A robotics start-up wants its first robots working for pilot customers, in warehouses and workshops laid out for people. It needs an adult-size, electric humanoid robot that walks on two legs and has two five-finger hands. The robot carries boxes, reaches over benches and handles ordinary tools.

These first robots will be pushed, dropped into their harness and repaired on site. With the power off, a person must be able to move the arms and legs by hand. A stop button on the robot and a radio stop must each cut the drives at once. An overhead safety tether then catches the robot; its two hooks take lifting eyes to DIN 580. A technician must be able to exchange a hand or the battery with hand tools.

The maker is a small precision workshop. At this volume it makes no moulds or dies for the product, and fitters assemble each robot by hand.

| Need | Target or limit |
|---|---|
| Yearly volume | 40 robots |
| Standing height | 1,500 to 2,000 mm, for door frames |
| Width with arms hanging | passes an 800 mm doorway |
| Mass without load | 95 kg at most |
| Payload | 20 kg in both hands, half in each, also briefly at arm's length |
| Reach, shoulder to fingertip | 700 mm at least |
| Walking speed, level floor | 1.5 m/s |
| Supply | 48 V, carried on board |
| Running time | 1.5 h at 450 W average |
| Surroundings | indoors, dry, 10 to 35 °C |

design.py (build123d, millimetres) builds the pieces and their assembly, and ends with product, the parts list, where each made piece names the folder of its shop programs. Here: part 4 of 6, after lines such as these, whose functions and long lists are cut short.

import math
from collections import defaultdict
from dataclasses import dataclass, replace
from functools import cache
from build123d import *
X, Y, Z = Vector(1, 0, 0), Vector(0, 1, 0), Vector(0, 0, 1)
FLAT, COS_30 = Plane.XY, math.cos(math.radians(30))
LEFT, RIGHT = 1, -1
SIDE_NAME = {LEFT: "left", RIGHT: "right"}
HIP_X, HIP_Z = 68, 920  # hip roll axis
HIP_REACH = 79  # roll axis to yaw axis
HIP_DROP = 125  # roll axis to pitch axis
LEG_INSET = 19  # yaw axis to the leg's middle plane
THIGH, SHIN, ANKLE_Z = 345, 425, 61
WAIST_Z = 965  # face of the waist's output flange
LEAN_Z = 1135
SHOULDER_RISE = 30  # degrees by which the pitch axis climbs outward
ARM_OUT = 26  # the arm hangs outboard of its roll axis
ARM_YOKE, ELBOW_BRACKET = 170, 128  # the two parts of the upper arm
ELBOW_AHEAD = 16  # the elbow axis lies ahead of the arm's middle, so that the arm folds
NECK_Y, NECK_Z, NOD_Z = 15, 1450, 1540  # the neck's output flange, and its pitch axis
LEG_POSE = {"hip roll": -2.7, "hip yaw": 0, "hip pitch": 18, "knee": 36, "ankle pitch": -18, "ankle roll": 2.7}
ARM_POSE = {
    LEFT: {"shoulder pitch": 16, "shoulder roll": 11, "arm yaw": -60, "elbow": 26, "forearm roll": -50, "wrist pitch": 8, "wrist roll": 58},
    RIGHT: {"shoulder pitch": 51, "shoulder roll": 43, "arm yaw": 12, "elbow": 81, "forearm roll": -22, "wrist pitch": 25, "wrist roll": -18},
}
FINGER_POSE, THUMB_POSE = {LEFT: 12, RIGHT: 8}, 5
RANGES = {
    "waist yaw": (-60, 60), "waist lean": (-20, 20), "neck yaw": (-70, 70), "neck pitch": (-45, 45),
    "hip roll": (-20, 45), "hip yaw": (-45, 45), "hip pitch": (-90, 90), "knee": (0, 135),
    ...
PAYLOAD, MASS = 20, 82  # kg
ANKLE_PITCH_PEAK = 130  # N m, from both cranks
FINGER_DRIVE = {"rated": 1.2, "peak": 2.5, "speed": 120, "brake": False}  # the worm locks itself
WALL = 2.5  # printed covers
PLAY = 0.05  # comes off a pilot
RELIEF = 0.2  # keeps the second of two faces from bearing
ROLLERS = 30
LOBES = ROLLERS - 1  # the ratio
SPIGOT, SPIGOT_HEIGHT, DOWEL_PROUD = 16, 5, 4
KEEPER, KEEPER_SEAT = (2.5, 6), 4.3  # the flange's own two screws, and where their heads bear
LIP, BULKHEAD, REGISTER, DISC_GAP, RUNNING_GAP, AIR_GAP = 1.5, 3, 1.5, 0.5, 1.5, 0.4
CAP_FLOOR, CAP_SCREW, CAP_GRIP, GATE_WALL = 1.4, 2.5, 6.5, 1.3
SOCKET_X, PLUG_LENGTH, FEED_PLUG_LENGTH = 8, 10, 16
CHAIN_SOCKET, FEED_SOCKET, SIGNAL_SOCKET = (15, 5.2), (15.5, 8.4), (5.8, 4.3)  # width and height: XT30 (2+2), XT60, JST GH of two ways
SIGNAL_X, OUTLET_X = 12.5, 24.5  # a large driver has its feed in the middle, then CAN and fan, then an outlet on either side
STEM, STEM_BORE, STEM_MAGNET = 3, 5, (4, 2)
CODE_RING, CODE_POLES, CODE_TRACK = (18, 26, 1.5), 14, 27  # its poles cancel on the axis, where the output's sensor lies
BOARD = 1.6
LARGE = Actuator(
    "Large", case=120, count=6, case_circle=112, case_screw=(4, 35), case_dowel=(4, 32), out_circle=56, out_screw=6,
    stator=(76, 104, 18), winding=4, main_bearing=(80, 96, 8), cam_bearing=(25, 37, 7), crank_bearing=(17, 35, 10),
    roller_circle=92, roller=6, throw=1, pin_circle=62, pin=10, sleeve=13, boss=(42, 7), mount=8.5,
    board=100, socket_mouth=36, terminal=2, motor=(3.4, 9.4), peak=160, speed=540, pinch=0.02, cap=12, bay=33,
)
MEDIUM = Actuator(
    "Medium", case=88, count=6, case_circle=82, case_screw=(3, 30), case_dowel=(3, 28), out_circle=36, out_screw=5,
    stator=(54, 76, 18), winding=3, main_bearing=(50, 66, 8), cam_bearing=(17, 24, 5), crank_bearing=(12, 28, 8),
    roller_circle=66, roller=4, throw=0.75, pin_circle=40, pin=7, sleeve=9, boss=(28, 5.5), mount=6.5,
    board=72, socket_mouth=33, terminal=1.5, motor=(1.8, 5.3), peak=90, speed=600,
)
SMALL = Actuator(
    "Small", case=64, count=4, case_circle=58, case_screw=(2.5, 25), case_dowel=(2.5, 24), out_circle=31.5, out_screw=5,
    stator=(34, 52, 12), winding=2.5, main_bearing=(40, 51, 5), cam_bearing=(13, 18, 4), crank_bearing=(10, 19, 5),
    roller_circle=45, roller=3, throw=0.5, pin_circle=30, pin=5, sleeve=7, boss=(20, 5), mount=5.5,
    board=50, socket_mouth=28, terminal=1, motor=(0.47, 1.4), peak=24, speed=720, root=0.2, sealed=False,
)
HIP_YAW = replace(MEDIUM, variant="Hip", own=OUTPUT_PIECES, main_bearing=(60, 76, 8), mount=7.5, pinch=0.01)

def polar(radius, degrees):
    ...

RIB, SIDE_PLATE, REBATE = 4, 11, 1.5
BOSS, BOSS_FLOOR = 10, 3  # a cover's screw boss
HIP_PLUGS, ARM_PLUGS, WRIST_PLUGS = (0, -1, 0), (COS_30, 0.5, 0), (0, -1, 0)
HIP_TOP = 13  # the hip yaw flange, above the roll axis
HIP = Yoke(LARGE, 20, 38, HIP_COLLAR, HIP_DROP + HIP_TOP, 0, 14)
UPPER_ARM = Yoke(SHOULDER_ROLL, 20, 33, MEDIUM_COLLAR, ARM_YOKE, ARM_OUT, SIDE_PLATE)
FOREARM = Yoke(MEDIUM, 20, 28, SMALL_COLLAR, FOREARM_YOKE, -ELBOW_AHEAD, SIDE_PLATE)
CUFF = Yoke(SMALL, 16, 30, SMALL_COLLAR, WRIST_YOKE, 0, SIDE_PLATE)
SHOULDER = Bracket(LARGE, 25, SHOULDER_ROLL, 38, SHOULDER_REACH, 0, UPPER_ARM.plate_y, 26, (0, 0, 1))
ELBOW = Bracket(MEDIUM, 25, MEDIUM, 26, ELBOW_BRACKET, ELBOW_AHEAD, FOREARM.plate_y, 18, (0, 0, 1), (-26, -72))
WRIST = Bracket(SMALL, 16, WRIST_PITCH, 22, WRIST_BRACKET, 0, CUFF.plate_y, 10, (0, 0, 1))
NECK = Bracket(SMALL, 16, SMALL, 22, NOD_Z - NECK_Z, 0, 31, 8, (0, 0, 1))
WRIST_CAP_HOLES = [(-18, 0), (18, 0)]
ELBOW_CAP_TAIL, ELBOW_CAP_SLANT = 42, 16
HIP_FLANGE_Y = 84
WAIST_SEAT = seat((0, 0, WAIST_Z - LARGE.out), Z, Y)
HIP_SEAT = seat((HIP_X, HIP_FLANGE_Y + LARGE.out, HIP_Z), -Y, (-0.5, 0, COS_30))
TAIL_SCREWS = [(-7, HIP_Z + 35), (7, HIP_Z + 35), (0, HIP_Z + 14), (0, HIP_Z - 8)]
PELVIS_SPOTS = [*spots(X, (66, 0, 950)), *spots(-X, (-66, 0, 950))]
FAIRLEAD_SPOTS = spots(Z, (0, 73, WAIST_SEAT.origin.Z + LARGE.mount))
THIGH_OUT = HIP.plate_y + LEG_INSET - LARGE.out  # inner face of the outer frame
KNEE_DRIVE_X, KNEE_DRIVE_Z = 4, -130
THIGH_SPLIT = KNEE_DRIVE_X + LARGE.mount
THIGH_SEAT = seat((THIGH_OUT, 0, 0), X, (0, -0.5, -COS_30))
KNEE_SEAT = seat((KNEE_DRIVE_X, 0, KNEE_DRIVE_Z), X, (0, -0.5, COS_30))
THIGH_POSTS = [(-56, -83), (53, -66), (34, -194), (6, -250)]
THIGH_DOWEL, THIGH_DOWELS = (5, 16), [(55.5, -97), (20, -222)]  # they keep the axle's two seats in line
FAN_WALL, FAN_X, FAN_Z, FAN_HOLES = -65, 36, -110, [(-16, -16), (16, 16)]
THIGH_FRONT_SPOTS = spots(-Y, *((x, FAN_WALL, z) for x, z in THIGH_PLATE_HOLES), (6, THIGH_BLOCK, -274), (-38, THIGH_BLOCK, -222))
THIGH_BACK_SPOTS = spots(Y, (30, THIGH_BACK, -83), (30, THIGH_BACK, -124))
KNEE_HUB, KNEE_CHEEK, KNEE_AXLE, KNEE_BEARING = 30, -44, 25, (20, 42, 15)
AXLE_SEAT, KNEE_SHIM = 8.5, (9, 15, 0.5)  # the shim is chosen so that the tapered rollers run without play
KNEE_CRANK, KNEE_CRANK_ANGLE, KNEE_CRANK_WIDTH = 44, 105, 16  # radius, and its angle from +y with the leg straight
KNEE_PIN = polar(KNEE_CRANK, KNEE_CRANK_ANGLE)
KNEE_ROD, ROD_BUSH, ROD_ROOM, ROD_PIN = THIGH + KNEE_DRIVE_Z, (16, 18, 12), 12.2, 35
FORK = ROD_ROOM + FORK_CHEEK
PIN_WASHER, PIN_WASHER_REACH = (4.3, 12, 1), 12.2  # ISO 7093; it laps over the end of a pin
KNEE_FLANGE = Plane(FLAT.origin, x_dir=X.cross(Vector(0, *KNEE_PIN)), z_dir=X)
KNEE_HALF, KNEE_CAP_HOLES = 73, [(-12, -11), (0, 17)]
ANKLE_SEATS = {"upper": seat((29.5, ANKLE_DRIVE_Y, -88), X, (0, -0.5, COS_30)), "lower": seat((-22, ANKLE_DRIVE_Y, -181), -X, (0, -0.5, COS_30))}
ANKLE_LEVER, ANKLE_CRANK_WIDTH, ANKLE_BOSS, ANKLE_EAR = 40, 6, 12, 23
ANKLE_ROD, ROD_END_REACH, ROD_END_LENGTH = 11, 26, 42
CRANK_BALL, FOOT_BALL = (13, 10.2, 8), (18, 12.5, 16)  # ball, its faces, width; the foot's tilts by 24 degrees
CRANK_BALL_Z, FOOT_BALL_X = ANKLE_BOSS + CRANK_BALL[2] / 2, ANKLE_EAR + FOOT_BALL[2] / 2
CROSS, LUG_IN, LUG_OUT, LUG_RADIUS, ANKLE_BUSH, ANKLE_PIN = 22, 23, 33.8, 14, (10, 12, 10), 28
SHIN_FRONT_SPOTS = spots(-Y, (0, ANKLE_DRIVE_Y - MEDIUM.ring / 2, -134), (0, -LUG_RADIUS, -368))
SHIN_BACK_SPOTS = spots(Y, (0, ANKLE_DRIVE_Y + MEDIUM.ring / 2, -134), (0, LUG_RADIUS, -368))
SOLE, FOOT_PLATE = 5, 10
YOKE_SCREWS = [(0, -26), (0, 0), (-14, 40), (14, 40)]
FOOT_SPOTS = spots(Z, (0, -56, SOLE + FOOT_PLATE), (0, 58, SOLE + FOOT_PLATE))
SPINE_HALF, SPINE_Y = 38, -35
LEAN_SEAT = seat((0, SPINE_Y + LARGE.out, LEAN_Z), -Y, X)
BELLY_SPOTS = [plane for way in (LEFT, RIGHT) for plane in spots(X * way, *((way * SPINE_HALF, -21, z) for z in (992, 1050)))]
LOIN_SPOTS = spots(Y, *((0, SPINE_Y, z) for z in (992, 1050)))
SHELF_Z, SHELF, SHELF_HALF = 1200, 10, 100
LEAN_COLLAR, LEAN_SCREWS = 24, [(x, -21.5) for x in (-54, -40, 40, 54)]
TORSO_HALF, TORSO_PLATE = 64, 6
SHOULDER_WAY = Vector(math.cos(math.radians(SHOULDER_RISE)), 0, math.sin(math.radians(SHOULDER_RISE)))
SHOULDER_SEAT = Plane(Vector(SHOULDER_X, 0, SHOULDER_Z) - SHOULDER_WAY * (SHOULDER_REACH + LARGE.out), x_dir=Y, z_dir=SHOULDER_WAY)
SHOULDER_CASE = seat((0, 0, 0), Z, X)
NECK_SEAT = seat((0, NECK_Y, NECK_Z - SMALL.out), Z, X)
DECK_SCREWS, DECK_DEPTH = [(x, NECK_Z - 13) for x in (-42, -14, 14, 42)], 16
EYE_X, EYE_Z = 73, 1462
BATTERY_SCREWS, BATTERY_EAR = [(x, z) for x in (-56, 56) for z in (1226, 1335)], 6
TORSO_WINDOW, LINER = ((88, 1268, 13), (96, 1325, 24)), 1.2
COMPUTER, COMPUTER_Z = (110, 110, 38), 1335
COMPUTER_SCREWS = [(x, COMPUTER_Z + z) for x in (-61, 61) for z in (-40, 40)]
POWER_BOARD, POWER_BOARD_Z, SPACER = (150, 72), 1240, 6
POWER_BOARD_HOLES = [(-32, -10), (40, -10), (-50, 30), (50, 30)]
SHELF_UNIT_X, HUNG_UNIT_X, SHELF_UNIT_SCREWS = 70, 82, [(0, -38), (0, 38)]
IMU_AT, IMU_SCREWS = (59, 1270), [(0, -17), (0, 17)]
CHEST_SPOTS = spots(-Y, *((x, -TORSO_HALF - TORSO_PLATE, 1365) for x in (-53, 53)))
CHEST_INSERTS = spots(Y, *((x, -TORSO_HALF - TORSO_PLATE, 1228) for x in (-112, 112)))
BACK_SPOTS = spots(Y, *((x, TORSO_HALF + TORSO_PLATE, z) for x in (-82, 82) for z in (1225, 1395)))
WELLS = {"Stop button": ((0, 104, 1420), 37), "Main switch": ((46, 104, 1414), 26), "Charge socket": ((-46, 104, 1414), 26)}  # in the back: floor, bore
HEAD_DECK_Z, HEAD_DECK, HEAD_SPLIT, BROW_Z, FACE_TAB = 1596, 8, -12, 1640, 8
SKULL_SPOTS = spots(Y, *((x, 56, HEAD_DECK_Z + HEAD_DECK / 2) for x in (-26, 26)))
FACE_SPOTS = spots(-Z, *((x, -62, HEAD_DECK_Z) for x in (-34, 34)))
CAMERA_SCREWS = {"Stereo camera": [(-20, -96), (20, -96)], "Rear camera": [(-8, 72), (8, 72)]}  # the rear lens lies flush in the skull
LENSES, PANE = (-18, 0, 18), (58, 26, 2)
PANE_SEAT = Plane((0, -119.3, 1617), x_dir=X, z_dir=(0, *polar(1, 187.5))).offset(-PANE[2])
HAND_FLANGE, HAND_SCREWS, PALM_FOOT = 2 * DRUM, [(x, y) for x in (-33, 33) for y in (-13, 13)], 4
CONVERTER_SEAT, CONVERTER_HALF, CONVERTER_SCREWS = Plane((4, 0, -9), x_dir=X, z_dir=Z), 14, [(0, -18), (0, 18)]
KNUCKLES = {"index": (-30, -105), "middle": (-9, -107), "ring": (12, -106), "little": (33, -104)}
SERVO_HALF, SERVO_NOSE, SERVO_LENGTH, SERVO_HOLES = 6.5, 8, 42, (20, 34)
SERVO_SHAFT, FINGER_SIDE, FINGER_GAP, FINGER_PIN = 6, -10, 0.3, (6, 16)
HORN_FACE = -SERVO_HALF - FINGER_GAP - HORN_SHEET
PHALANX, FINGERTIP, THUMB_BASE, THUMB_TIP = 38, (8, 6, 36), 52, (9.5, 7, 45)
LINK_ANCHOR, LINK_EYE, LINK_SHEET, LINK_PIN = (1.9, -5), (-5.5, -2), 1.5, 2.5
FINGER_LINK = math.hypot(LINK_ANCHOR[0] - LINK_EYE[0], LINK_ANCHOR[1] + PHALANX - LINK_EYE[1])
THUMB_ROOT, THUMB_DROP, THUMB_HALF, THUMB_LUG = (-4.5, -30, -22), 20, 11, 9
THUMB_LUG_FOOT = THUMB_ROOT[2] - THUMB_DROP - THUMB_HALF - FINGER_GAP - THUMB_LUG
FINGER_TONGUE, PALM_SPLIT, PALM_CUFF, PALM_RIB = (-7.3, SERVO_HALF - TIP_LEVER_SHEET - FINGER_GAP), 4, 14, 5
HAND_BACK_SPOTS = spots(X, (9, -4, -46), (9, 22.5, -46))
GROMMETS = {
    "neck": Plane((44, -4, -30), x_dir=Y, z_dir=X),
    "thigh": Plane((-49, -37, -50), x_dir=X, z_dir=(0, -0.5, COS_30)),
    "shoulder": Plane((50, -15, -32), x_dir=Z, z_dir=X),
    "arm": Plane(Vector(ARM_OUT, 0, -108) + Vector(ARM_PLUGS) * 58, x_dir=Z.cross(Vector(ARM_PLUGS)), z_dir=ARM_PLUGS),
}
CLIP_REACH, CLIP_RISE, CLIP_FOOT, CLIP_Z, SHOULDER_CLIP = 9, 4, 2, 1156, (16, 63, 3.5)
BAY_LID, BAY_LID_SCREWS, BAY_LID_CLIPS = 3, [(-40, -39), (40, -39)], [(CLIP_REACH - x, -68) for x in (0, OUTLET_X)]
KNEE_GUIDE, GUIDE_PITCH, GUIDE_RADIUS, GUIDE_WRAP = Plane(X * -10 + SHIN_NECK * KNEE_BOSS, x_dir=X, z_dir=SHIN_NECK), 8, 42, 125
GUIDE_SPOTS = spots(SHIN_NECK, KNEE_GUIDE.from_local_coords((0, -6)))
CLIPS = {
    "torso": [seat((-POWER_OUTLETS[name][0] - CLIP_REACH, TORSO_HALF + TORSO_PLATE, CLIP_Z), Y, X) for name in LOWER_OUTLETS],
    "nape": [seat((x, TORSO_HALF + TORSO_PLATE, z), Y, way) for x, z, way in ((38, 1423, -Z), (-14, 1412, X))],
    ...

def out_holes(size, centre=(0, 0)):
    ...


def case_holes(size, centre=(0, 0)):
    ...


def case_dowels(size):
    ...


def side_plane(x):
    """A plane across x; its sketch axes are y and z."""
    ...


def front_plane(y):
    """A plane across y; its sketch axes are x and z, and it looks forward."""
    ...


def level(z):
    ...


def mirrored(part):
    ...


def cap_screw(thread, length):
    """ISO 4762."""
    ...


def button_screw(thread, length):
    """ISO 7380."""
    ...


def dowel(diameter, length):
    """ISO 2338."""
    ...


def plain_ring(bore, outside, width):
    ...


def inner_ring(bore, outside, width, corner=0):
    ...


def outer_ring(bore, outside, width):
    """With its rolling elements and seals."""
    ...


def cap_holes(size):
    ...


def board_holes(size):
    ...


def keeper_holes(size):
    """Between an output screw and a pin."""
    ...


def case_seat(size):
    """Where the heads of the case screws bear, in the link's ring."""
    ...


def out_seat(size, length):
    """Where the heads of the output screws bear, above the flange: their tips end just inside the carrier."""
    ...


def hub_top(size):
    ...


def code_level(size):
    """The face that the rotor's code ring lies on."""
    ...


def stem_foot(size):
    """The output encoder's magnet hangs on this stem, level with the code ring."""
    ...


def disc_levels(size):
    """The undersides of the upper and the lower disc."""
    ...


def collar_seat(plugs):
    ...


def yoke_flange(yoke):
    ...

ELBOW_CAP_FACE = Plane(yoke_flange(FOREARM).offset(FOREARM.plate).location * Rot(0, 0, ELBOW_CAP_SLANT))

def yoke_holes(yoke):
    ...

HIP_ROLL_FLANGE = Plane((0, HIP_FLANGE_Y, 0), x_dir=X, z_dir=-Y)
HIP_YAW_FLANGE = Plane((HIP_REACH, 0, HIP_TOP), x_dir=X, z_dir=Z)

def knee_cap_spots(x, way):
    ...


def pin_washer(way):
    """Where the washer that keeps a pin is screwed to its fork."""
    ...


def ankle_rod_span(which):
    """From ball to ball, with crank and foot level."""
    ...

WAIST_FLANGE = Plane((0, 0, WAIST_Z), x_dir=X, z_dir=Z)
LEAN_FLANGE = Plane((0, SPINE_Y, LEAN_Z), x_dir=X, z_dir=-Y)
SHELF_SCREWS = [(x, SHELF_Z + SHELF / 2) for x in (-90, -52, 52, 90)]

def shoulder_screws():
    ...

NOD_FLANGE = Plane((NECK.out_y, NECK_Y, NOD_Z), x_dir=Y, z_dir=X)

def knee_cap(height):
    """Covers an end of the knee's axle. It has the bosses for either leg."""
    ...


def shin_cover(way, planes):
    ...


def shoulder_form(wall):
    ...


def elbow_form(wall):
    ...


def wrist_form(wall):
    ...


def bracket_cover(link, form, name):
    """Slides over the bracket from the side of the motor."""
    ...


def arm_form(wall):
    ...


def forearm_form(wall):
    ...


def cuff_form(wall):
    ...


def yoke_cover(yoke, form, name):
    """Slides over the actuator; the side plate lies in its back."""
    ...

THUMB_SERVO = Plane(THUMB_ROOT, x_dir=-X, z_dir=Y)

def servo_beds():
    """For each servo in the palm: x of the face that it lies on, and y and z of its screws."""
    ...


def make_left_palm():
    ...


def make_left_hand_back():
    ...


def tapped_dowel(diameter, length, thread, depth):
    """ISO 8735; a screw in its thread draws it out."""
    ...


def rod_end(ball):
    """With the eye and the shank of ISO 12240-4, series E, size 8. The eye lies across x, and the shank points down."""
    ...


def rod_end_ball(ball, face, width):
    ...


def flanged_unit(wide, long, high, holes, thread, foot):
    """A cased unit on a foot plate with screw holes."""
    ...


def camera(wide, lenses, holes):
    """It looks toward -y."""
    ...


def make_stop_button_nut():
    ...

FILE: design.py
def make_outer_knee_cap():
    return knee_cap(KNEE_HALF - THIGH_OUT - LARGE.mount)


def make_inner_knee_cap():
    return knee_cap(KNEE_HALF + KNEE_CHEEK)


def make_shin_cover():
    return shin_cover(-Y, SHIN_FRONT_SPOTS)


def make_calf_cover():
    return shin_cover(Y, SHIN_BACK_SPOTS)


@cache
def make_left_shoulder_cover():
    return bracket_cover(SHOULDER, shoulder_form, "shoulder")


def make_right_shoulder_cover():
    return mirrored(make_left_shoulder_cover())


@cache
def make_left_elbow_cover():
    return bracket_cover(ELBOW, elbow_form, "elbow")


def make_right_elbow_cover():
    return mirrored(make_left_elbow_cover())


@cache
def make_left_wrist_cover():
    return bracket_cover(WRIST, wrist_form, "wrist")


def make_right_wrist_cover():
    return mirrored(make_left_wrist_cover())


@cache
def make_left_arm_cover():
    return yoke_cover(UPPER_ARM, arm_form, "arm")


def make_right_arm_cover():
    return mirrored(make_left_arm_cover())


@cache
def make_left_forearm_cover():
    return yoke_cover(FOREARM, forearm_form, "forearm")


def make_right_forearm_cover():
    return mirrored(make_left_forearm_cover())


@cache
def make_left_cuff_cover():
    return yoke_cover(CUFF, cuff_form, "cuff")


def make_right_cuff_cover():
    return mirrored(make_left_cuff_cover())


def make_right_palm():
    return mirrored(make_left_palm())


def make_right_hand_back():
    return mirrored(make_left_hand_back())


def make_rotor_encoder_ring():
    return plain_ring(*CODE_RING)


def make_output_encoder_magnet():
    return plain_ring(0, *STEM_MAGNET)


def make_knee_bearing_inner_ring():
    return inner_ring(*KNEE_BEARING)


def make_knee_bearing_outer_ring():
    return outer_ring(*KNEE_BEARING)


def make_knee_rod_bush():
    return plain_ring(ROD_BUSH[0] + PLAY, *ROD_BUSH[1:])


def make_knee_pin():
    return tapped_dowel(ROD_BUSH[0], ROD_PIN, 8, 12)


def make_ankle_pin():
    return tapped_dowel(ANKLE_BUSH[0], ANKLE_PIN, 6, 10)


def make_knee_pin_washer():
    return plain_ring(*PIN_WASHER)


def make_knee_shim():
    return plain_ring(*KNEE_SHIM)


def make_thigh_dowel():
    return dowel(*THIGH_DOWEL)


def make_crank_rod_end():
    return rod_end(CRANK_BALL[0])


def make_foot_rod_end():
    return rod_end(FOOT_BALL[0])


def make_crank_rod_end_ball():
    return rod_end_ball(*CRANK_BALL)


def make_foot_rod_end_ball():
    return rod_end_ball(*FOOT_BALL)


def make_finger_pin():
    return dowel(*FINGER_PIN)


def make_board_spacer():
    return plain_ring(3.2, 6, SPACER)


def make_contactor():
    return flanged_unit(40, 58, 36, SHELF_UNIT_SCREWS, 4, 4)


def make_converter():
    return flanged_unit(40, 64, 22, SHELF_UNIT_SCREWS, 4, 4)


def make_safety_relay():
    return flanged_unit(36, 62, 24, SHELF_UNIT_SCREWS, 4, 4)


def make_brake_chopper():
    return flanged_unit(36, 62, 20, SHELF_UNIT_SCREWS, 4, 4)


def make_main_switch_nut():
    return make_stop_button_nut()


def make_charge_socket_nut():
    return make_stop_button_nut()


def make_inertial_sensor():
    return flanged_unit(26, 26, 12, IMU_SCREWS, 3, 4)


def make_stereo_camera():
    return camera(54, LENSES, CAMERA_SCREWS["Stereo camera"])


def make_rear_camera():
    return camera(26, (0,), CAMERA_SCREWS["Rear camera"])


def make_board_screw():
    return button_screw(2.5, 6)


def make_horn_screw():
    return button_screw(2.5, 6)


def make_cover_screw():
    return button_screw(3, 8)


def make_fan_screw():
    return button_screw(3, 16)


def make_crank_screw():
    return button_screw(8, 20)


def make_heel_screw():
    return button_screw(8, 25)


def make_knee_axle_screw():
    return button_screw(8, 20)


def make_knee_pin_screw():
    return button_screw(4, 8)


def make_screw_m2_5x6():
    return cap_screw(2.5, 6)


def make_screw_m2_5x12():
    return cap_screw(2.5, 12)


def make_screw_m2_5x25():
    return cap_screw(2.5, 25)


def make_screw_m3x10():
    return cap_screw(3, 10)


def make_screw_m3x12():
    return cap_screw(3, 12)


def make_screw_m3x30():
    return cap_screw(3, 30)


def make_screw_m3x35():
    return cap_screw(3, 35)


def make_screw_m4x12():
    return cap_screw(4, 12)


def make_screw_m4x35():
    return cap_screw(4, 35)


def make_screw_m5x12():
    return cap_screw(5, 12)


def make_screw_m5x16():
    return cap_screw(5, 16)


def make_screw_m5x20():
    return cap_screw(5, 20)


def make_screw_m5x25():
    return cap_screw(5, 25)


def make_screw_m6x8():
    return cap_screw(6, 8)


def make_screw_m6x16():
    return cap_screw(6, 16)


def make_screw_m6x20():
    return cap_screw(6, 20)


def make_screw_m6x25():
    return cap_screw(6, 25)


# ---------------------------------------------------------------- placing the copies
places, bodies = defaultdict(list), defaultdict(list, pelvis=[])
joins, joints, couples, loops, drives, cables, tools = [], [], [], [], [], [], []
motors, plugs, links, fingertips = {}, {}, {}, defaultdict(list)
FLIP = Rot(0, 180, 0)
DRIVERS = {"Large": "Large driver board", "Medium": "Driver board", "Small": "Small driver board"}


def put(piece, body, place):
    """Notes a copy of a piece on a body, and gives its name."""
    places[piece].append(place)
    bodies[body].append(f"{piece}-{len(places[piece])}")
    return bodies[body][-1]


def copies(piece, shape):
    return [Part(shape.wrapped.Moved(place.wrapped)) for place in places[piece]]


@dataclass
class Link:
    """A frame on a body. It is worked out as for the left side; on the right, all that it places is mirrored."""

    body: str
    frame: Location
    side: int = LEFT

    def at(self, local, body=None):
        return Link(body or self.body, self.frame * (local.location if isinstance(local, Plane) else local), self.side)

    def on(self, body):
        return Link(body, self.frame, self.side)

    def named(self, name):
        return f"{SIDE_NAME[self.side]} {name}"

    def point(self, x=0, y=0, z=0):
        p = (self.frame * Pos(x, y, z)).position
        return Vector(self.side * p.X, p.Y, p.Z)

    def way(self, way):
        return self.point(*way) - self.point()

    def put(self, piece):
        return put(piece, self.body, Plane(self.point(), x_dir=self.way(X) * self.side, z_dir=self.way(Z)).location)

    def own(self, piece):
        """Places the left or the right one of a mirrored pair."""
        return self.put(self.named(piece).capitalize())

    def step(self, names, way=Z, travel=120):
        """A step of the order: the copies come from that way."""
        return {"put": [names] if isinstance(names, str) else list(names), "from": self.way(way), "travel": travel}

    def aside(self, group, steps, way=Z, travel=120):
        """Steps that build a group on the bench, and then bring it in."""
        return [{"group": group, "steps": steps}, self.step("@" + group, way, travel)]

    def screws(self, piece, holes=((0, 0),), z=0, travel=45):
        """Places screws whose heads bear at z, and gives their step."""
        return self.step([self.at(Pos(u, v, z)).put(piece) for u, v in holes], Z, travel)

    def cover_screws(self, planes, travel=60):
        return [self.at(plane).screws("Cover screw", z=BOSS_FLOOR, travel=travel) for plane in planes]

    def clips(self, name):
        return [self.at(plane).screws(piece, z=z, travel=20) for plane in CLIPS[name] for piece, z in (("Cable clip", 0), ("Cover screw", CLIP_FOOT))]

    def grommet(self, name, cover):
        face = self.at(GROMMETS[name])
        rubber = face.put("Cable grommet")
        join("snap", (rubber, cover))
        return face.step(rubber, Z, 12)

    def swing(self, name, at, axis, angle, span=None):
        """Hinges a new body on this one, and gives its frame: at the hinge, turned by the angle."""
        joints.append({"name": name, "type": "hinge", "on": self.body, "moves": f"{name} link", "at": self.point(*at), "axis": self.way(axis) * self.side})
        if span:
            joints[-1]["range"] = [round(end - angle, 1) for end in span]
        return self.at(Location(at, axis, angle), f"{name} link")

    def close_loop(self, other, axis=None):
        """Pins this frame's body to another here; without an axis, by a ball."""
        loops.append({"between": [self.body, other.body], "at": self.point(), **({"axis": self.way(axis)} if axis else {"type": "ball"})})


def screw(thread, length):
    return f"Screw M{thread}x{length}, thread lock"


def first(*names):
    return {"put": list(names)}


def join(how, *pairs):
    joins.extend([*pair, how] for pair in pairs)


def bearing(piece, link, shaft, shaft_body, bore):
    """Both rings of a bearing, each pressed on its piece; the outer one belongs to the link. Without a shaft, the inner one is a push fit."""
    rings = link.on(shaft_body).put(f"{piece} inner ring"), link.put(f"{piece} outer ring")
    join("press", *((ring, part) for ring, part in zip(rings, (shaft, bore)) if part))
    return rings


def build_actuator(size, name, case, output):
    """Places an actuator between its seat and its flange, for the hinge of that name.

    Gives the steps that build it and bolt it to its seat, and notes its stator and rotor."""
    named, hinge = size.piece, next(joint for joint in joints if joint["name"] == name)
    carried = hinge["moves"] == case.body  # the case swings, and the output stands still
    sense = round(hinge["axis"].dot(case.way(Z))) * case.side * (-1 if carried else 1)
    turn = math.degrees(math.atan2(output.way(X).dot(case.way(Y)), output.way(X).dot(case.way(X))))
    slow = case.at(Rot(0, 0, turn), output.body)
    fast = case.swing(f"{name} rotor", (0, 0, size.gear_foot), Z, -LOBES * turn).at(Pos(0, 0, -size.gear_foot))

    fixed = ("motor housing", "stator", "roller ring", "roller set", "bearing seat")
    housing, winding, ring, rollers, retainer = (case.put(named(piece)) for piece in fixed)
    cap, gate = (case.at(Pos(0, 0, size.housing_foot)).put(named(piece)) for piece in ("rear cap", "cable gate"))
    crank, hub, magnets = (fast.put(named(piece)) for piece in ("crankshaft", "rotor hub", "rotor"))
    plate, pins, sleeves, flange = (slow.put(named(piece)) for piece in ("carrier", "pin set", "sleeve set", "output flange"))
    dowels = [case.at(Pos(*at, DOWEL_PROUD - size.case_dowel[1])).put(named("case dowel")) for at in case_dowels(size)]
    shim = fast.at(Pos(0, 0, disc_levels(size)[0] - 2 * DISC_GAP)).put(named("disc shim"))
    button = slow.at(Pos(0, 0, stem_foot(size) - STEM_MAGNET[1])).put("Output encoder magnet")
    stem = slow.at(Pos(0, 0, stem_foot(size))).put(named("encoder stem"))
    code = fast.at(Pos(0, 0, code_level(size) - CODE_RING[2])).put("Rotor encoder ring")
    board, receptacles = (case.at(Pos(0, 0, size.housing_foot) * FLIP).put(piece) for piece in (DRIVERS[size.name], named("receptacle set")))
    main = bearing(named("main bearing"), case.at(Pos(0, 0, size.gear_top + size.lip)), plate, slow.body, retainer)
    rear = bearing(named("crank bearing"), case.at(Pos(0, 0, hub_top(size))), crank, fast.body, housing)
    front = bearing(named("crank bearing"), slow.at(Pos(0, 0, size.gear_top)), None, fast.body, plate)
    join("glue", (winding, housing), (magnets, hub), (code, hub), (button, stem), (gate, cap))
    join("press", (hub, crank), (pins, plate), (stem, flange))
    join("solder", (receptacles, board))
    join("press", *((pin, part) for pin in dowels for part in (retainer, ring, housing)))

    gear = {}
    for which, phase, z in zip(("upper", "lower"), (0, 180), disc_levels(size)):
        wheel = fast.at(Rot(0, 0, phase)).swing(f"{name} {which} disc", (0, size.throw, z), Z, ROLLERS * turn)
        disc = wheel.put(named("cycloid disc"))
        gear[which] = [case.step(disc), case.step(wheel.put(named("cam rollers")))]
        mesh = [disc, rollers if carried else sleeves]
        couples.append({"follows": f"{name} {which} disc", "drive": name, "ratio": ROLLERS * sense, "between": mesh})
    couples.append({"follows": f"{name} rotor", "drive": name, "ratio": -LOBES * sense, "between": mesh})

    head = [
        first(retainer), case.step(main), case.step(plate, -Z), case.step(pins, -Z), case.step(front, -Z), case.step(flange),
        slow.screws(screw(*KEEPER), [(x * case.side, y) for x, y in keeper_holes(size)], KEEPER_SEAT), case.step(stem, -Z),
    ]
    driver = [
        first(cap), *case.aside(f"{name} board", [first(board), case.step(receptacles)]),
        case.screws("Board screw, thread lock", board_holes(size), size.housing_foot), case.step(gate, -Y, 40),
    ]
    # The rotor is pressed on while the crank's front end is still bare for the anvil. The dowels then close the unit.
    steps = [
        first(housing), case.step(winding, -Z), case.step(rear), case.step(ring), case.step(rollers),
        *gear["lower"], case.step(crank), case.step(shim), *gear["upper"],
        *case.aside(f"{name} motor", [first(hub), case.step(magnets), case.step(code, -Z)], -Z),
        case.step(sleeves), *case.aside(f"{name} output", head), case.step(dowels), case.step(button, -Z),
        *case.aside(f"{name} driver", driver, -Z),
        case.at(FLIP).screws(screw(2.5, 12), cap_holes(size), CAP_GRIP - size.housing_foot),
    ]
    motors[name], plugs[name] = [winding, magnets], (case, size)
    thread, length = size.case_screw
    return [*case.aside(f"{name} actuator", steps, -Z), case.screws(screw(thread, length), case_holes(size), case_seat(size))]


def drive(name, size, motor=None, gain=1, **more):
    drives.append({"joint": name, "by": motors[motor or name], "rated": round(size.rated * gain), "peak": round(size.peak * gain), "speed": size.speed, "brake": False, **more})


def joint_actuator(size, name, case, output):
    """An actuator that lies on its joint's axis."""
    steps = build_actuator(size, name, case, output)
    drive(name, size)
    return steps


def socket_frame(name, socket):
    """At the mouth of a small driver's left or right socket."""
    case, size = plugs[name]
    return case.at(Pos(SOCKET_X * socket, -size.socket_mouth, size.housing_foot - BOARD))


def flange_screws(flange, size, length):
    return flange.screws(screw(size.out_screw, length), out_holes(size), out_seat(size, length))


# ---------------------------------------------------------------- the robot, limb by limb
def build_yoke(yoke, link, name, plate, output, plugs_way, cover=None):
    """The steps that make up a yoke on the bench: collar, actuator, cover and side plate."""
    size, cup = yoke.collar.holds, link.at(Pos(yoke.aside, 0, yoke.seat_z))
    steps = [first(cup.put(size.piece("collar"))), *joint_actuator(size, name, cup.at(collar_seat(plugs_way)), output)]
    if cover:
        shell = link.own(f"{cover} cover")
        steps += [link.step(shell), link.grommet(cover, shell)]
    elif yoke is HIP:
        links[f"{name} collar"] = cup
        steps += cup.clips("collar")
    pad = link.at(Plane((0, yoke.collar.pad_y, 0), x_dir=-X, z_dir=Y))
    steps += [link.step(plate, Y), pad.screws(screw(*yoke.collar.screw[:2]), [(-x, z) for x, z in yoke_holes(yoke)], yoke.collar.screw[2])]
    return steps + (link.cover_screws(yoke.cover_spots) if cover else [])

def ankle_rod_steps(shin, foot, which, crank):
    """The rod from one crank down to its ear on the foot, with a ball at each end."""
    name, way = shin.named(f"{which} ankle rod"), ANKLE_SEATS[which].z_dir
    top = crank.at(Pos(0, ANKLE_LEVER, CRANK_BALL_Z))
    low = foot.at(Plane((way.X * FOOT_BALL_X, ANKLE_LEVER, ANKLE_Z), z_dir=way))
    run, across = top.frame.position - low.frame.position, Plane(shin.frame).x_dir
    up = run.normalized()
    rod = Link(f"{name} link", Plane(top.frame.position, x_dir=across - up * across.dot(up), z_dir=up).location, shin.side)
    joints.append({"name": name, "type": "ball", "on": crank.body, "moves": rod.body, "at": rod.point(), "axis": top.way(Z)})
    rod.at(Pos(0, 0, -run.length)).close_loop(foot)
    eyes = (("Crank", rod, top), ("Foot", rod.at(Pos(0, 0, -run.length) * FLIP), low))
    ends = [(end.put(f"{where} rod end, thread lock"), ball.put(f"{where} rod end ball")) for where, end, ball in eyes]
    bar = rod.at(Pos(0, 0, ROD_END_REACH - (run.length + ankle_rod_span(which)) / 2)).put(f"{which.capitalize()} ankle rod")
    return [
        *shin.aside(name, [first(bar), rod.step(ends[0]), rod.step(ends[1], -Z)], way),
        top.screws("Crank screw, thread lock", z=CRANK_BALL[2] / 2),
        low.screws("Heel screw, thread lock", z=FOOT_BALL[2] / 2),
    ]


def closing_angle(miss, low, high):
    """The angle between low and high at which a linkage closes."""
    for _ in range(40):
        middle = (low + high) / 2
        low, high = (middle, high) if miss(middle) * miss(low) > 0 else (low, middle)
    return middle


def ankle_crank(shin, foot, which):
    """The crank's frame, turned so that its rod reaches the foot."""
    plane = ANKLE_SEATS[which].offset(MEDIUM.out)
    flange = shin.at(Plane(plane.origin, x_dir=Y.cross(plane.z_dir), z_dir=plane.z_dir))
    ball = foot.point(plane.z_dir.X * FOOT_BALL_X, ANKLE_LEVER, ANKLE_Z)

    def miss(angle):
        return (flange.point(*polar(ANKLE_LEVER, 90 + angle), CRANK_BALL_Z) - ball).length - ankle_rod_span(which)

    return flange.swing(shin.named(f"{which} ankle crank"), (0, 0, 0), Z, closing_angle(miss, -70, 70))


def pressed_pin(piece, end, seat):
    """Presses in a dowel whose tapped end lies at the frame, and gives its step."""
    pin = end.put(piece)
    join("press", (pin, seat))
    return end.step(pin, Z, 45)


def build_shin(shin, thigh, frame, axle):
    """The steps that make up shin, ankle and foot on the bench."""
    cross = shin.swing(shin.named("ankle pitch"), (0, 0, -SHIN), X, LEG_POSE["ankle pitch"], RANGES["ankle pitch"])
    foot = cross.swing(shin.named("ankle roll"), (0, 0, 0), -Y, LEG_POSE["ankle roll"], RANGES["ankle roll"]).at(Pos(0, 0, -ANKLE_Z))
    plate, sole, yoke = foot.put("Foot plate"), foot.put("Sole"), foot.put("Ankle yoke")
    block = cross.put("Ankle cross")
    steps, foot_steps, pitch_pins, roll_pins = [first(frame)], [first(yoke)], [], []
    for way in (1, -1):
        seat_face = Plane((way * (KNEE_HUB - KNEE_BEARING[2]), 0, 0), z_dir=X * way)
        steps.append(shin.step(bearing("Knee bearing", shin.at(seat_face), None, thigh.body, frame), X * way))
        in_fork = shin.at(Plane((way * LUG_IN, 0, -SHIN), z_dir=X * way)).put("Ankle bush")
        in_yoke = foot.at(Plane((0, way * LUG_IN, ANKLE_Z), z_dir=Y * way)).put("Ankle bush")
        join("press", (in_fork, frame), (in_yoke, yoke))
        steps.append({"put": [in_fork], "path": [shin.way(X * -15 * way), shin.way(Z * -40)]})
        foot_steps.append({"put": [in_yoke], "path": [foot.way(Y * -15 * way), foot.way(Z * 40)]})
        for pins, axis in ((pitch_pins, X), (roll_pins, Y)):
            end = cross.at(Plane(axis * way * LUG_OUT, z_dir=axis * way))
            pins += [pressed_pin("Ankle pin", end, block), end.screws(screw(6, 8))]  # the screw keeps dirt from the pin's thread
    foot_steps += [
        foot.step(plate, -Z), foot.at(Pos(0, 0, SOLE + 6.2) * FLIP).screws(screw(6, 16), YOKE_SCREWS), foot.step(sole, -Z),
        foot.step(foot.put("Foot cover")), *foot.cover_screws(FOOT_SPOTS), cross.step(block), *roll_pins,
    ]
    join("glue", (sole, plate))
    steps += [shin.step(shin.at(KNEE_GUIDE).put("Knee guide"), Z, 60), *shin.cover_screws(GUIDE_SPOTS)]
    steps += [shin.step(axle, X), *shin.aside(shin.named("foot"), foot_steps, -Z), *pitch_pins]
    cranks = {which: ankle_crank(shin, foot, which) for which in ANKLE_SEATS}
    for which, crank in cranks.items():
        steps += build_actuator(MEDIUM, shin.named(f"{which} ankle crank"), shin.at(ANKLE_SEATS[which]), crank)
        steps += [crank.step(crank.put("Ankle crank")), flange_screws(crank, MEDIUM, 20)]
    for which, crank in cranks.items():
        steps += ankle_rod_steps(shin, foot, which, crank)
    # Both cranks together pitch the foot, and against each other they roll it; each drive names one of the two motors
    drive(shin.named("ankle pitch"), MEDIUM, shin.named("upper ankle crank"), ANKLE_PITCH_PEAK / MEDIUM.peak, **{"with": shin.named("ankle roll")})
    drive(shin.named("ankle roll"), MEDIUM, shin.named("lower ankle crank"), 1, **{"with": shin.named("ankle pitch")})
    return steps


def knee_linkage(thigh, shin, lever):
    """Crank, rod and lever make a parallelogram. Gives the steps for actuator and crank, and those for the rod."""
    name, bend = thigh.named("knee crank"), LEG_POSE["knee"]
    hub = thigh.swing(name, (KNEE_DRIVE_X + LARGE.out, 0, KNEE_DRIVE_Z), X, bend)
    crank = hub.at(KNEE_FLANGE)
    rod = hub.swing(thigh.named("knee rod"), (KNEE_CRANK_WIDTH + ROD_ROOM / 2, *KNEE_PIN), X, -bend)
    rod.at(Pos(0, 0, -KNEE_ROD)).close_loop(shin, X)
    bar = rod.put("Knee rod")
    bushes = [rod.at(Plane((-ROD_BUSH[2] / 2, 0, z), z_dir=X)).put("Knee rod bush") for z in (0, -KNEE_ROD)]
    join("press", *((bush, bar) for bush in bushes))
    arm = hub.own("knee crank")
    crank_steps = [*build_actuator(LARGE, name, thigh.at(KNEE_SEAT), crank), crank.step(arm), flange_screws(crank, LARGE, 25)]
    drive(thigh.named("knee"), LARGE, name)
    rod_steps = shin.aside(thigh.named("knee rod"), [first(bar), rod.step(bushes, X)], Z, 60)
    for link, x, part, way in ((hub, KNEE_CRANK_WIDTH, arm, 1), (shin, KNEE_HUB, lever, -1)):
        cheek = link.at(side_plane(x + FORK))
        rod_steps += [pressed_pin("Knee pin", cheek.at(Pos(*KNEE_PIN)), part), cheek.screws("Knee pin washer", [pin_washer(way)])]
        rod_steps.append(cheek.screws("Knee pin screw, thread lock", [pin_washer(way)], PIN_WASHER[2]))
    return crank_steps, rod_steps


def build_leg(pelvis):
    """Gives the steps for the hip roll actuator, and those for the rest of the leg."""

    def swing(link, name, at, axis):
        links[link.named(name)] = link.swing(link.named(name), at, axis, LEG_POSE[name], RANGES[name])
        return links[link.named(name)]

    hip = swing(pelvis, "hip roll", (HIP_X, HIP_FLANGE_Y, HIP_Z), -Y).at(Pos(0, -HIP_FLANGE_Y, 0))
    turntable = swing(hip, "hip yaw", (HIP_REACH, 0, HIP_TOP), Z)
    yoke = turntable.at(Plane((0, 0, -HIP.length), x_dir=Y, z_dir=-Z))
    thigh = swing(turntable, "hip pitch", (-LEG_INSET, 0, -HIP.length), -X)
    shin = swing(thigh, "knee", (0, 0, -THIGH), X)
    lever, outer, axle = shin.own("shin frame"), thigh.own("thigh frame"), thigh.at(Plane((0, 0, -THIGH), z_dir=X)).put("Knee axle")
    dowels = [thigh.at(Plane((THIGH_SPLIT - THIGH_DOWEL[1] / 2, *at), z_dir=X)).put("Thigh dowel") for at in THIGH_DOWELS]
    join("press", *((pin, outer) for pin in (axle, *dowels)))
    crank_steps, rod_steps = knee_linkage(thigh, shin, lever)
    thigh_steps = [
        first(thigh.own("knee frame")), *crank_steps,
        thigh.at(Plane((-KNEE_HUB - AXLE_SEAT - KNEE_SHIM[2], 0, -THIGH), z_dir=X)).screws("Knee shim"),
        *thigh.aside(thigh.named("lower leg"), build_shin(shin, thigh, lever, axle), X, 160), *rod_steps,
        thigh.at(Plane((KNEE_CHEEK, 0, -THIGH), z_dir=-X)).screws("Knee axle screw, thread lock"),
        *thigh.aside(thigh.named("outer thigh"), [first(outer), thigh.step(dowels, -X)], X),
        thigh.at(Plane((KNEE_DRIVE_X, 0, 0), x_dir=-Y, z_dir=-X)).screws(screw(6, 20), [(-y, z) for y, z in THIGH_POSTS]),
        thigh.at(Plane((THIGH_OUT + LARGE.mount, 0, -THIGH), z_dir=X)).screws("Knee axle screw, thread lock"),
        *joint_actuator(LARGE, thigh.named("hip pitch"), thigh.at(THIGH_SEAT), yoke.at(yoke_flange(HIP))),
    ]
    fan, cover = thigh.at(Plane((FAN_X, FAN_WALL, FAN_Z), x_dir=X, z_dir=-Y)), thigh.own("thigh front cover")
    thigh_steps += [
        fan.step(fan.put("Fan")), fan.screws("Fan screw", FAN_HOLES, 10),
        *thigh.clips("thigh"), *shin.clips("shin"),
        thigh.step(cover, -Y), thigh.grommet("thigh", cover), thigh.step(thigh.at(Pos(FAN_X, 0, 0)).put("Thigh plate"), -Y), *thigh.cover_screws(THIGH_FRONT_SPOTS),
        thigh.step(thigh.own("thigh back cover"), Y), *thigh.cover_screws(THIGH_BACK_SPOTS),
        shin.step(shin.put("Shin cover"), -Y), *shin.cover_screws(SHIN_FRONT_SPOTS),
        shin.step(shin.put("Calf cover"), Y), *shin.cover_screws(SHIN_BACK_SPOTS),
    ]
    for piece, x, way in (("Outer knee cap", THIGH_OUT + LARGE.mount, X), ("Inner knee cap", KNEE_CHEEK, -X)):
        cap = thigh.at(Plane((x, 0, -THIGH), x_dir=Z.cross(way), z_dir=way))
        thigh_steps += [cap.step(cap.put(piece)), *thigh.cover_screws(knee_cap_spots(x, way))]
    hip_steps = [
        first(hip.own("hip bracket")), *hip.clips("hip"),
        *hip.aside(hip.named("hip yoke"), build_yoke(HIP, yoke, hip.named("hip yaw"), yoke.put("Hip side plate"), hip.at(HIP_YAW_FLANGE), HIP_PLUGS), -Z),
        flange_screws(hip.at(HIP_YAW_FLANGE), HIP_YAW, 25),
    ]
    lid = links[hip.named("bay lid")] = pelvis.at(HIP_SEAT.offset(LARGE.back))
    roll_steps = [
        *joint_actuator(LARGE, hip.named("hip roll"), pelvis.at(HIP_SEAT), hip.at(HIP_ROLL_FLANGE)),
        *lid.aside(hip.named("bay lid"), [first(lid.put("Bay lid")), *lid.clips("lid")], -Z), lid.at(FLIP).screws("Cover screw", BAY_LID_SCREWS, BAY_LID),
    ]
    return roll_steps, hip, hip_steps, [
        {"group": hip.named("leg"), "steps": thigh_steps},
        {"put": ["@" + hip.named("leg")], "path": [turntable.way(X * -8), turntable.way(Z * -200)]},
        flange_screws(yoke.at(yoke_flange(HIP)), LARGE, HIP.screw),
    ]


def build_servo(name, servo, angle, span):
    """Gives the frame on the servo's shaft, and the servo's two parts."""
    shaft = servo.swing(name, (0, 0, 0), Y, angle, span)
    parts = [servo.put("Finger servo"), shaft.put("Finger servo shaft")]
    drives.append({"joint": name, "by": parts, **FINGER_DRIVE})
    return shaft, parts


def on_horn(shaft, bone):
    """The steps that slide a bone on its servo's horn, and screw it there."""
    return [shaft.step(bone, -Z), shaft.at(front_plane(FINGER_SIDE)).screws("Horn screw, thread lock")]


def padded(link, bone, root, tip, length):
    """Bonds a pad on the palm's side of a bone's end, and gives its step."""
    out = Vector(-math.sqrt(length**2 - (root - tip) ** 2), 0, tip - root) / length
    face = link.at(Plane(Vector(0, sum(FINGER_TONGUE) / 2, -length) + out * tip, x_dir=-Y, z_dir=out))
    pad = face.put("Finger pad")
    join("glue", (pad, bone))
    return face.step(pad, Z, 10)


def build_finger(palm, finger):
    """The steps that make up a finger on its servo."""
    name, curl = palm.named(f"{finger} finger"), FINGER_POSE[palm.side]
    servo = palm.at(Pos(0, *KNUCKLES[finger]))
    phalanx, parts = build_servo(name, servo, curl, RANGES["finger"])
    anchor, eye = Vector(LINK_ANCHOR[0], SERVO_HALF, LINK_ANCHOR[1]), Vector(LINK_EYE[0], SERVO_HALF, LINK_EYE[1])

    def run(angle):
        return (Rot(0, curl, 0) * Pos(0, 0, -PHALANX) * Rot(0, angle, 0) * Pos(eye)).position - anchor

    bend = closing_angle(lambda angle: run(angle).length - FINGER_LINK, -10, 110)
    tip = phalanx.swing(f"{name} tip", (0, 0, -PHALANX), Y, bend)
    link = servo.swing(f"{name} coupler", anchor + Y * (LINK_SHEET + RELIEF) / 2, Y, math.degrees(math.atan2(-run(bend).X, -run(bend).Z)))
    link.at(Pos(0, 0, -FINGER_LINK)).close_loop(tip, Y)
    bone, end, lever = phalanx.put("Finger phalanx"), tip.put("Fingertip"), tip.put("Fingertip lever")
    fingertips[palm.named("palm")].append(end)
    pin = tip.at(Plane((0, FINGER_SIDE + 0.25, 0), z_dir=Y)).put("Finger pin")
    link_pins = [frame.at(Plane(at + Y * (LINK_SHEET + RELIEF), z_dir=Y)).put("Link pin") for frame, at in ((servo, anchor), (tip, eye))]
    join("glue", (lever, end), (pin, lever))
    join("press", (link_pins[0], parts[0]), (link_pins[1], lever))
    strip = link.at(Plane((0, -LINK_SHEET / 2, 0), x_dir=X, z_dir=Y)).put("Finger link")
    return [
        first(*parts), *on_horn(phalanx, bone), tip.step(end, -Z), palm.step(lever, Y),
        palm.step(pin, -Y), palm.step(strip, Y), palm.step(link_pins, Y), padded(tip, end, *FINGERTIP),
    ]


def build_thumb(palm):
    """The steps that make up the thumb on its two servos: one swings it across the palm, the other bends it."""
    swivel, root_parts = build_servo(palm.named("thumb swing"), palm.at(THUMB_SERVO), 0, RANGES["thumb swing"])
    base = swivel.at(THUMB_SERVO.location.inverse() * Pos(THUMB_ROOT))
    links[palm.named("thumb base")] = base
    tip, tip_parts = build_servo(palm.named("thumb"), base.at(Plane((0, -THUMB_BASE, -THUMB_DROP), x_dir=Z, z_dir=Y)), THUMB_POSE, RANGES["thumb"])
    sleeve, end = base.put("Thumb base"), tip.put("Thumb tip")
    return [
        first(*root_parts), base.step(sleeve, -Z), base.at(Pos(0, 0, HORN_FACE - WALL) * FLIP).screws(screw(2.5, 6)),
        *base.aside(palm.named("thumb end"), [first(*tip_parts), *on_horn(tip, end), padded(tip, end, *THUMB_TIP)], -Y),
        base.at(Pos(0, 0, 1 - THUMB_DROP - THUMB_HALF) * FLIP).screws(screw(2.5, 6), [(0, along - THUMB_BASE) for along in SERVO_HOLES]),
    ]


def build_hand(wrist):
    flange, palm = wrist.at(Plane(FLAT.origin, x_dir=X, z_dir=-Z)), wrist.at(Pos(0, 0, -SIDE_PLATE))
    links[wrist.named("palm")], shell = palm, palm.own("palm")
    shelf = palm.at(CONVERTER_SEAT)
    inserts = [palm.at(plane).put("Threaded insert") for plane in HAND_BACK_SPOTS]
    lugs = shelf.screws("Threaded insert", CONVERTER_SCREWS)
    join("press", *((insert, shell) for insert in inserts + lugs["put"]))  # knurled and set hot
    steps = [first(shell), palm.step(inserts, X), lugs, *palm.aside(palm.named("thumb"), build_thumb(palm), X)]
    pivot = palm.at(Pos(*THUMB_ROOT[:2], THUMB_LUG_FOOT)).put("Finger pin")  # the index finger's servo shuts it in
    steps.append({"put": [pivot], "path": [palm.way(Z * -18), palm.way(X * 60)]})
    for finger in reversed(KNUCKLES):
        steps += palm.aside(palm.named(f"{finger} finger"), build_finger(palm, finger), X)
    for x, holes in servo_beds():
        steps.append(palm.at(Plane((x - WALL, 0, 0), x_dir=-Y, z_dir=-X)).screws(screw(2.5, 6), [(-y, z) for y, z in holes]))
    steps += [shelf.step(shelf.put("Hand converter")), shelf.screws("Cover screw", CONVERTER_SCREWS, 2)]
    steps += [palm.step(palm.own("hand back"), X), *palm.cover_screws(HAND_BACK_SPOTS)]
    tools.append({"on": shell, "at": palm.point(-17, 0, -70), "payload_kg": PAYLOAD / 2})
    return [
        flange.step(flange.put("Hand flange")), flange_screws(flange, SMALL, 16),
        *palm.aside(palm.named("hand"), steps, -Z), flange.screws(screw(3, 10), HAND_SCREWS, SIDE_PLATE + PALM_FOOT),
    ]


def bracket_steps(shape, link, name, piece, output, cover=None):
    """Bolts a bracket to its flange, and fits its actuator and its cover."""
    steps = [link.step(piece, -Z), flange_screws(link.at(FLIP), shape.hangs_on, shape.screw), *joint_actuator(shape.holds, name, link.at(shape.seat), output)]
    if cover:
        shell = link.own(f"{cover} cover")
        steps += [link.step(shell, -Y), *link.cover_screws(shape.cover_spots, 24)]
        steps += [link.grommet(cover, shell)] if cover in GROMMETS else []
    return steps


def yoke_steps(yoke, link, name, plate, output, plugs_way, cover=None):
    bench = build_yoke(yoke, link, name, plate, output, plugs_way, cover)
    return [*link.aside(f"{name} yoke", bench, Y), flange_screws(link.at(yoke_flange(yoke)), yoke.hangs_on, yoke.screw)]


def drum_steps(yoke, link, name, cover):
    """Plugs in a roll drive's two leads. Its drum then comes from below, and keeps the plugs in their sockets."""
    angled = [socket_frame(name, socket).put("Angled plug") for socket in (1, -1)]
    return [link.step(angled, -Y, 20), link.step(link.own(f"{cover} cover"), -Z), *link.cover_screws(yoke.cover_spots)]


def build_arm(torso):
    """Gives the steps that make up the shoulder's mount on the bench, and those for the arm."""

    def swing(link, name, at, axis):
        links[link.named(name)] = link.swing(link.named(name), at, axis, ARM_POSE[link.side][name], RANGES[name])
        return links[link.named(name)]

    named, mount = torso.named, torso.at(SHOULDER_SEAT)
    shoulder = swing(torso.at(Plane(SHOULDER_SEAT.origin, x_dir=SHOULDER_WAY.cross(Y), z_dir=-SHOULDER_WAY)), "shoulder pitch", (0, 0, -LARGE.out), Z)
    arm = swing(shoulder.at(Pos(0, 0, -SHOULDER.length) * Rot(0, 90 + SHOULDER_RISE, 0)), "shoulder roll", (0, 0, 0), -Y)
    elbow = swing(arm.at(Pos(ARM_OUT, 0, -ARM_YOKE) * Rot(0, 0, -90)), "arm yaw", (0, 0, 0), Z)
    forearm = swing(elbow, "elbow", (ELBOW_AHEAD, 0, -ELBOW.length), -Y)
    wrist = swing(forearm, "forearm roll", (-ELBOW_AHEAD, 0, -FOREARM.length), Z)
    cuff = swing(wrist, "wrist pitch", (0, 0, -WRIST.length), -Y)
    hand = swing(cuff.at(Rot(0, 0, 90)), "wrist roll", (0, 0, -CUFF.length), Z)
    cuff_plate, cap, elbow_cap = cuff.put("Cuff plate"), cuff.at(yoke_flange(CUFF).offset(CUFF.plate)), forearm.at(ELBOW_CAP_FACE)
    return [first(mount.put("Shoulder mount")), *joint_actuator(LARGE, named("shoulder pitch"), mount.at(SHOULDER_CASE), shoulder), *mount.clips("shoulder")], [
        *bracket_steps(SHOULDER, shoulder, named("shoulder roll"), shoulder.put("Shoulder bracket"), arm, "shoulder"),
        *yoke_steps(UPPER_ARM, arm, named("arm yaw"), arm.own("arm plate"), elbow, ARM_PLUGS, "arm"),
        *bracket_steps(ELBOW, elbow, named("elbow"), elbow.own("elbow bracket"), forearm, "elbow"),
        *yoke_steps(FOREARM, forearm, named("forearm roll"), forearm.own("forearm plate"), wrist, WRIST_PLUGS),
        *drum_steps(FOREARM, forearm, named("forearm roll"), "forearm"),
        *bracket_steps(WRIST, wrist, named("wrist pitch"), wrist.put("Wrist bracket"), cuff, "wrist"),
        *yoke_steps(CUFF, cuff, named("wrist roll"), cuff_plate, hand, WRIST_PLUGS),
        *drum_steps(CUFF, cuff, named("wrist roll"), "cuff"),
        cap.step(cap.put("Wrist cap")), cap.screws("Cover screw", WRIST_CAP_HOLES, BOSS_FLOOR),
        elbow_cap.step(elbow_cap.put("Elbow cap")), elbow_cap.screws("Cover screw", [(0, ELBOW_CAP_TAIL)], BOSS_FLOOR),
        *build_hand(hand),
    ]


def build_head(torso):
    """Gives the steps that make up the neck's deck on the bench, and those for neck and head."""
    turned_neck = torso.swing("neck yaw", (0, NECK_Y, NECK_Z), Z, 0, RANGES["neck yaw"])
    neck = turned_neck.at(Plane(FLAT.origin, x_dir=Y, z_dir=-Z))
    head = torso.on(turned_neck.swing("neck pitch", (0, 0, NECK.length), X, 0, RANGES["neck pitch"]).body)
    links.update(neck=neck, head=head)
    face, brow, pane = head.put("Face window"), head.put("Brow shell"), head.at(PANE_SEAT).put("Camera pane")
    join("glue", (face, brow), (pane, face))
    frame = [first(head.put("Head frame")), *head.clips("head")]
    for (piece, holes), turn in zip(CAMERA_SCREWS.items(), (0, 180)):
        frame.append(head.step(head.at(Pos(0, holes[0][1], HEAD_DECK_Z + HEAD_DECK) * Rot(0, 0, turn)).put(piece)))
        frame.append(head.at(Pos(0, 0, HEAD_DECK_Z) * FLIP).screws(screw(3, 12), holes))
    steps = bracket_steps(NECK, neck, "neck pitch", neck.put("Neck bracket"), head.at(NOD_FLANGE))
    nape = neck.put("Nape sleeve")
    steps += [neck.step(neck.put("Throat sleeve"), -X), neck.step(nape, X), neck.grommet("neck", nape), *neck.cover_screws(NECK.cover_spots)]
    return [first(torso.put("Neck deck")), *joint_actuator(SMALL, "neck yaw", torso.at(NECK_SEAT), neck)], [
        *steps, *head.aside("head", frame, X), flange_screws(head.at(NOD_FLANGE), SMALL, 16),
        *head.aside("face", [first(face), head.step(brow), head.at(PANE_SEAT).step(pane)], -Y, 160), *head.cover_screws(FACE_SPOTS, 130),
        head.step(head.put("Skull"), Y), *head.cover_screws(SKULL_SPOTS),
    ]


def lined_plate(face, plate):
    """The steps that fit a torso plate, and bond the liners into its windows."""
    (x, z, _), (u, v, _) = TORSO_WINDOW
    liners = [face.at(Pos(way * x, z) * Rot(0, 0, way * math.degrees(math.atan2(x - u, v - z)))).put("Window liner") for way in (1, -1)]
    join("glue", *((liner, plate) for liner in liners))
    return [face.step(plate), face.step(liners)]


def build_torso(torso, spine):
    """Gives the steps that make up the torso's frame on the bench, and those for shells, arms and head."""
    front, back = torso.at(front_plane(-TORSO_HALF - TORSO_PLATE)), torso.at(Plane((0, TORSO_HALF + TORSO_PLATE, 0), x_dir=-X, z_dir=Y))
    shelf = torso.at(level(SHELF_Z + SHELF))
    arms = {side: build_arm(Link(torso.body, torso.frame, side)) for side in (LEFT, RIGHT)}
    deck, head = build_head(torso)
    frame = [
        first(torso.put("Lean collar")), *joint_actuator(LARGE, "waist lean", torso.at(LEAN_SEAT), spine.at(LEAN_FLANGE)),
        torso.step(torso.put("Battery shelf")), shelf.screws(screw(6, 16), LEAN_SCREWS, -6.2),
    ]
    under = torso.at(Plane((0, 0, SHELF_Z), x_dir=X, z_dir=-Z))
    for piece, face, x in (("Contactor", shelf, SHELF_UNIT_X), ("Converter", shelf, -SHELF_UNIT_X), ("Safety relay", under, HUNG_UNIT_X), ("Brake chopper", under, -HUNG_UNIT_X)):
        unit = face.at(Pos(x, 0, 0))
        frame += [unit.step(unit.put(piece)), unit.screws(screw(4, 12), SHELF_UNIT_SCREWS, 4)]
    board, imu = back.at(Pos(0, POWER_BOARD_Z, 0)), front.at(Pos(*IMU_AT))
    frame += [
        *lined_plate(back, torso.put("Back plate")), back.screws(screw(5, 16), SHELF_SCREWS),
        *(step for side, arm in arms.items() for step in torso.aside(f"{SIDE_NAME[side]} shoulder", arm[0], X * side, 160)),
        back.screws(screw(5, 16), shoulder_screws()),
        *torso.aside("neck", deck), back.screws(screw(5, 16), DECK_SCREWS),
        *lined_plate(front, torso.put("Front plate")), front.screws(screw(5, 16), SHELF_SCREWS + shoulder_screws()),
        imu.step(imu.put("Inertial sensor")), imu.screws(screw(3, 10), IMU_SCREWS, 4),
        back.step(back.at(Pos(0, COMPUTER_Z, 0)).put("Computer")), back.screws(screw(4, 12), COMPUTER_SCREWS, 6),
        board.screws("Board spacer", POWER_BOARD_HOLES), board.step(board.at(Pos(0, 0, SPACER)).put("Power board")),
        board.screws(screw(3, 12), POWER_BOARD_HOLES, SPACER + BOARD),
        *torso.clips("torso"), *torso.clips("nape"),
    ]
    chest, rear, panel = torso.put("Chest shell"), torso.put("Back shell"), []
    inserts = [torso.at(plane).put("Threaded insert") for plane in CHEST_INSERTS]
    skirts = [torso.put("Left chest skirt"), torso.put("Right chest skirt")]
    join("press", *((insert, chest) for insert in inserts))  # knurled and set hot
    join("glue", *((skirt, rear) for skirt in skirts))
    for piece, (at, _) in WELLS.items():
        well = torso.at(Plane(at, z_dir=Y))
        panel += [well.step(well.put(piece)), well.at(FLIP).screws(f"{piece} nut", z=BOSS_FLOOR)]
    return frame, [
        torso.screws("Lifting eye", [(-EYE_X, 0), (EYE_X, 0)], EYE_Z), *head, *arms[LEFT][1], *arms[RIGHT][1],
        front.step(shelf.put("Battery"), Z, 180), front.screws(screw(5, 12), BATTERY_SCREWS, BATTERY_EAR),
        *front.aside("chest", [first(chest), back.step(inserts)]),
        *(torso.at(plane).screws(screw(3, 10), z=TORSO_PLATE, travel=200) for plane in CHEST_INSERTS), *torso.cover_screws(CHEST_SPOTS),
        *back.aside("back", [first(rear), torso.step(skirts, -Z), *panel], Z, 240), *torso.cover_screws(BACK_SPOTS),
    ]


def sole_height():
    """Where the soles of the bent legs would lie, if the hips stood at HIP_Z."""
    leg = Pos(HIP_X, 0, HIP_Z) * Rot(0, -LEG_POSE["hip roll"], 0) * Pos(HIP_REACH - LEG_INSET, 0, -HIP_DROP)
    ankle = leg * Rot(-LEG_POSE["hip pitch"], 0, 0) * Pos(0, 0, -THIGH) * Rot(LEG_POSE["knee"], 0, 0) * Pos(0, 0, -SHIN)
    return ankle.position.Z - ANKLE_Z


def build_robot():
    """Places every copy, and gives the order of assembly."""
    pelvis = Link("pelvis", Pos(0, 0, -sole_height()))
    spine = pelvis.on(pelvis.swing("waist yaw", (0, 0, WAIST_Z), Z, 0, RANGES["waist yaw"]).body)
    torso = pelvis.on(spine.swing("waist lean", (0, SPINE_Y, LEAN_Z), Y, 0, RANGES["waist lean"]).body)
    links.update(pelvis=pelvis, spine=spine, torso=torso)
    legs = [build_leg(Link("pelvis", pelvis.frame, side)) for side in (LEFT, RIGHT)]
    steps = [first(pelvis.put("Hip plate"))]
    for roll_steps, hip, hip_steps, _ in legs:
        steps += [*roll_steps, *hip.aside(hip.named("hip"), hip_steps, -Y), flange_screws(hip.at(HIP_ROLL_FLANGE), LARGE, 25)]
    cup = [first(pelvis.put("Pelvis cup")), *joint_actuator(LARGE, "waist yaw", pelvis.at(WAIST_SEAT), spine.at(WAIST_FLANGE))]
    cover, nose = pelvis.put("Pelvis cover"), pelvis.put("Pelvis nose")
    join("glue", (nose, cover))
    cup += [*pelvis.clips("tail"), pelvis.step(cover, -Z, 160), *pelvis.cover_screws(PELVIS_SPOTS), pelvis.step(nose, -Y)]
    frame, upper_body = build_torso(torso, spine)
    steps += [
        *pelvis.aside("waist", cup, Z, 200), pelvis.at(Plane((0, HIP_SEAT.origin.Y, 0), x_dir=-X, z_dir=Y)).screws(screw(6, 20), TAIL_SCREWS),
        *legs[0][3], *legs[1][3],
        spine.step(spine.put("Spine bracket")), flange_screws(spine.at(WAIST_FLANGE), LARGE, 25),
        *torso.aside("torso", frame, Y, 200), flange_screws(spine.at(LEAN_FLANGE), LARGE, 20),
    ]
    steps += [
        spine.step(spine.put("Belly cover"), -Y), *spine.cover_screws(BELLY_SPOTS),
        {"put": [spine.put("Loin cover")], "path": [Y * 24, Z * 16, Y * 62, Z * 12, Y * 110]}, *spine.cover_screws(LOIN_SPOTS, 100),
        pelvis.at(FAIRLEAD_SPOTS[0]).screws("Waist fairlead", travel=20), *pelvis.cover_screws(FAIRLEAD_SPOTS),
    ]
    return steps + upper_body


# ---------------------------------------------------------------- cables
def cable(diameter, *stops):
    """A cable through stops (link, point) or (link, point, way); without a way it heads from the stop before to the next."""
    points = [stop[0].point(*stop[1]) for stop in stops]
    ahead = [(b - a).normalized() for a, b in zip(points, points[1:])]
    ways = [stop[0].way(stop[2]) if len(stop) > 2 else a + b for stop, a, b in zip(stops, ahead[:1] + ahead, ahead + ahead[-1:])]
    cables.append({"d": diameter, "finish": "black rubber", "through": [[stop[0].body, at, way.normalized()] for stop, at, way in zip(stops, points, ways)]})


def via(link, *points):
    return [(link, at) for at in points]

def out_of(name, socket=0):
    """The stops along the plug in a driver's left or right socket, or in a large driver's feed between them."""
    case, size = plugs[name]
    x, (_, high), length = (OUTLET_X if size is LARGE else SOCKET_X) * socket, *((CHAIN_SOCKET, PLUG_LENGTH) if socket else (FEED_SOCKET, FEED_PLUG_LENGTH))
    return [(case, (x, -size.socket_mouth - along, size.housing_foot - BOARD - high / 2), -Y) for along in (0, length)]


def into(name, socket=0):
    return [(case, at, Y) for case, at, _ in reversed(out_of(name, socket))]
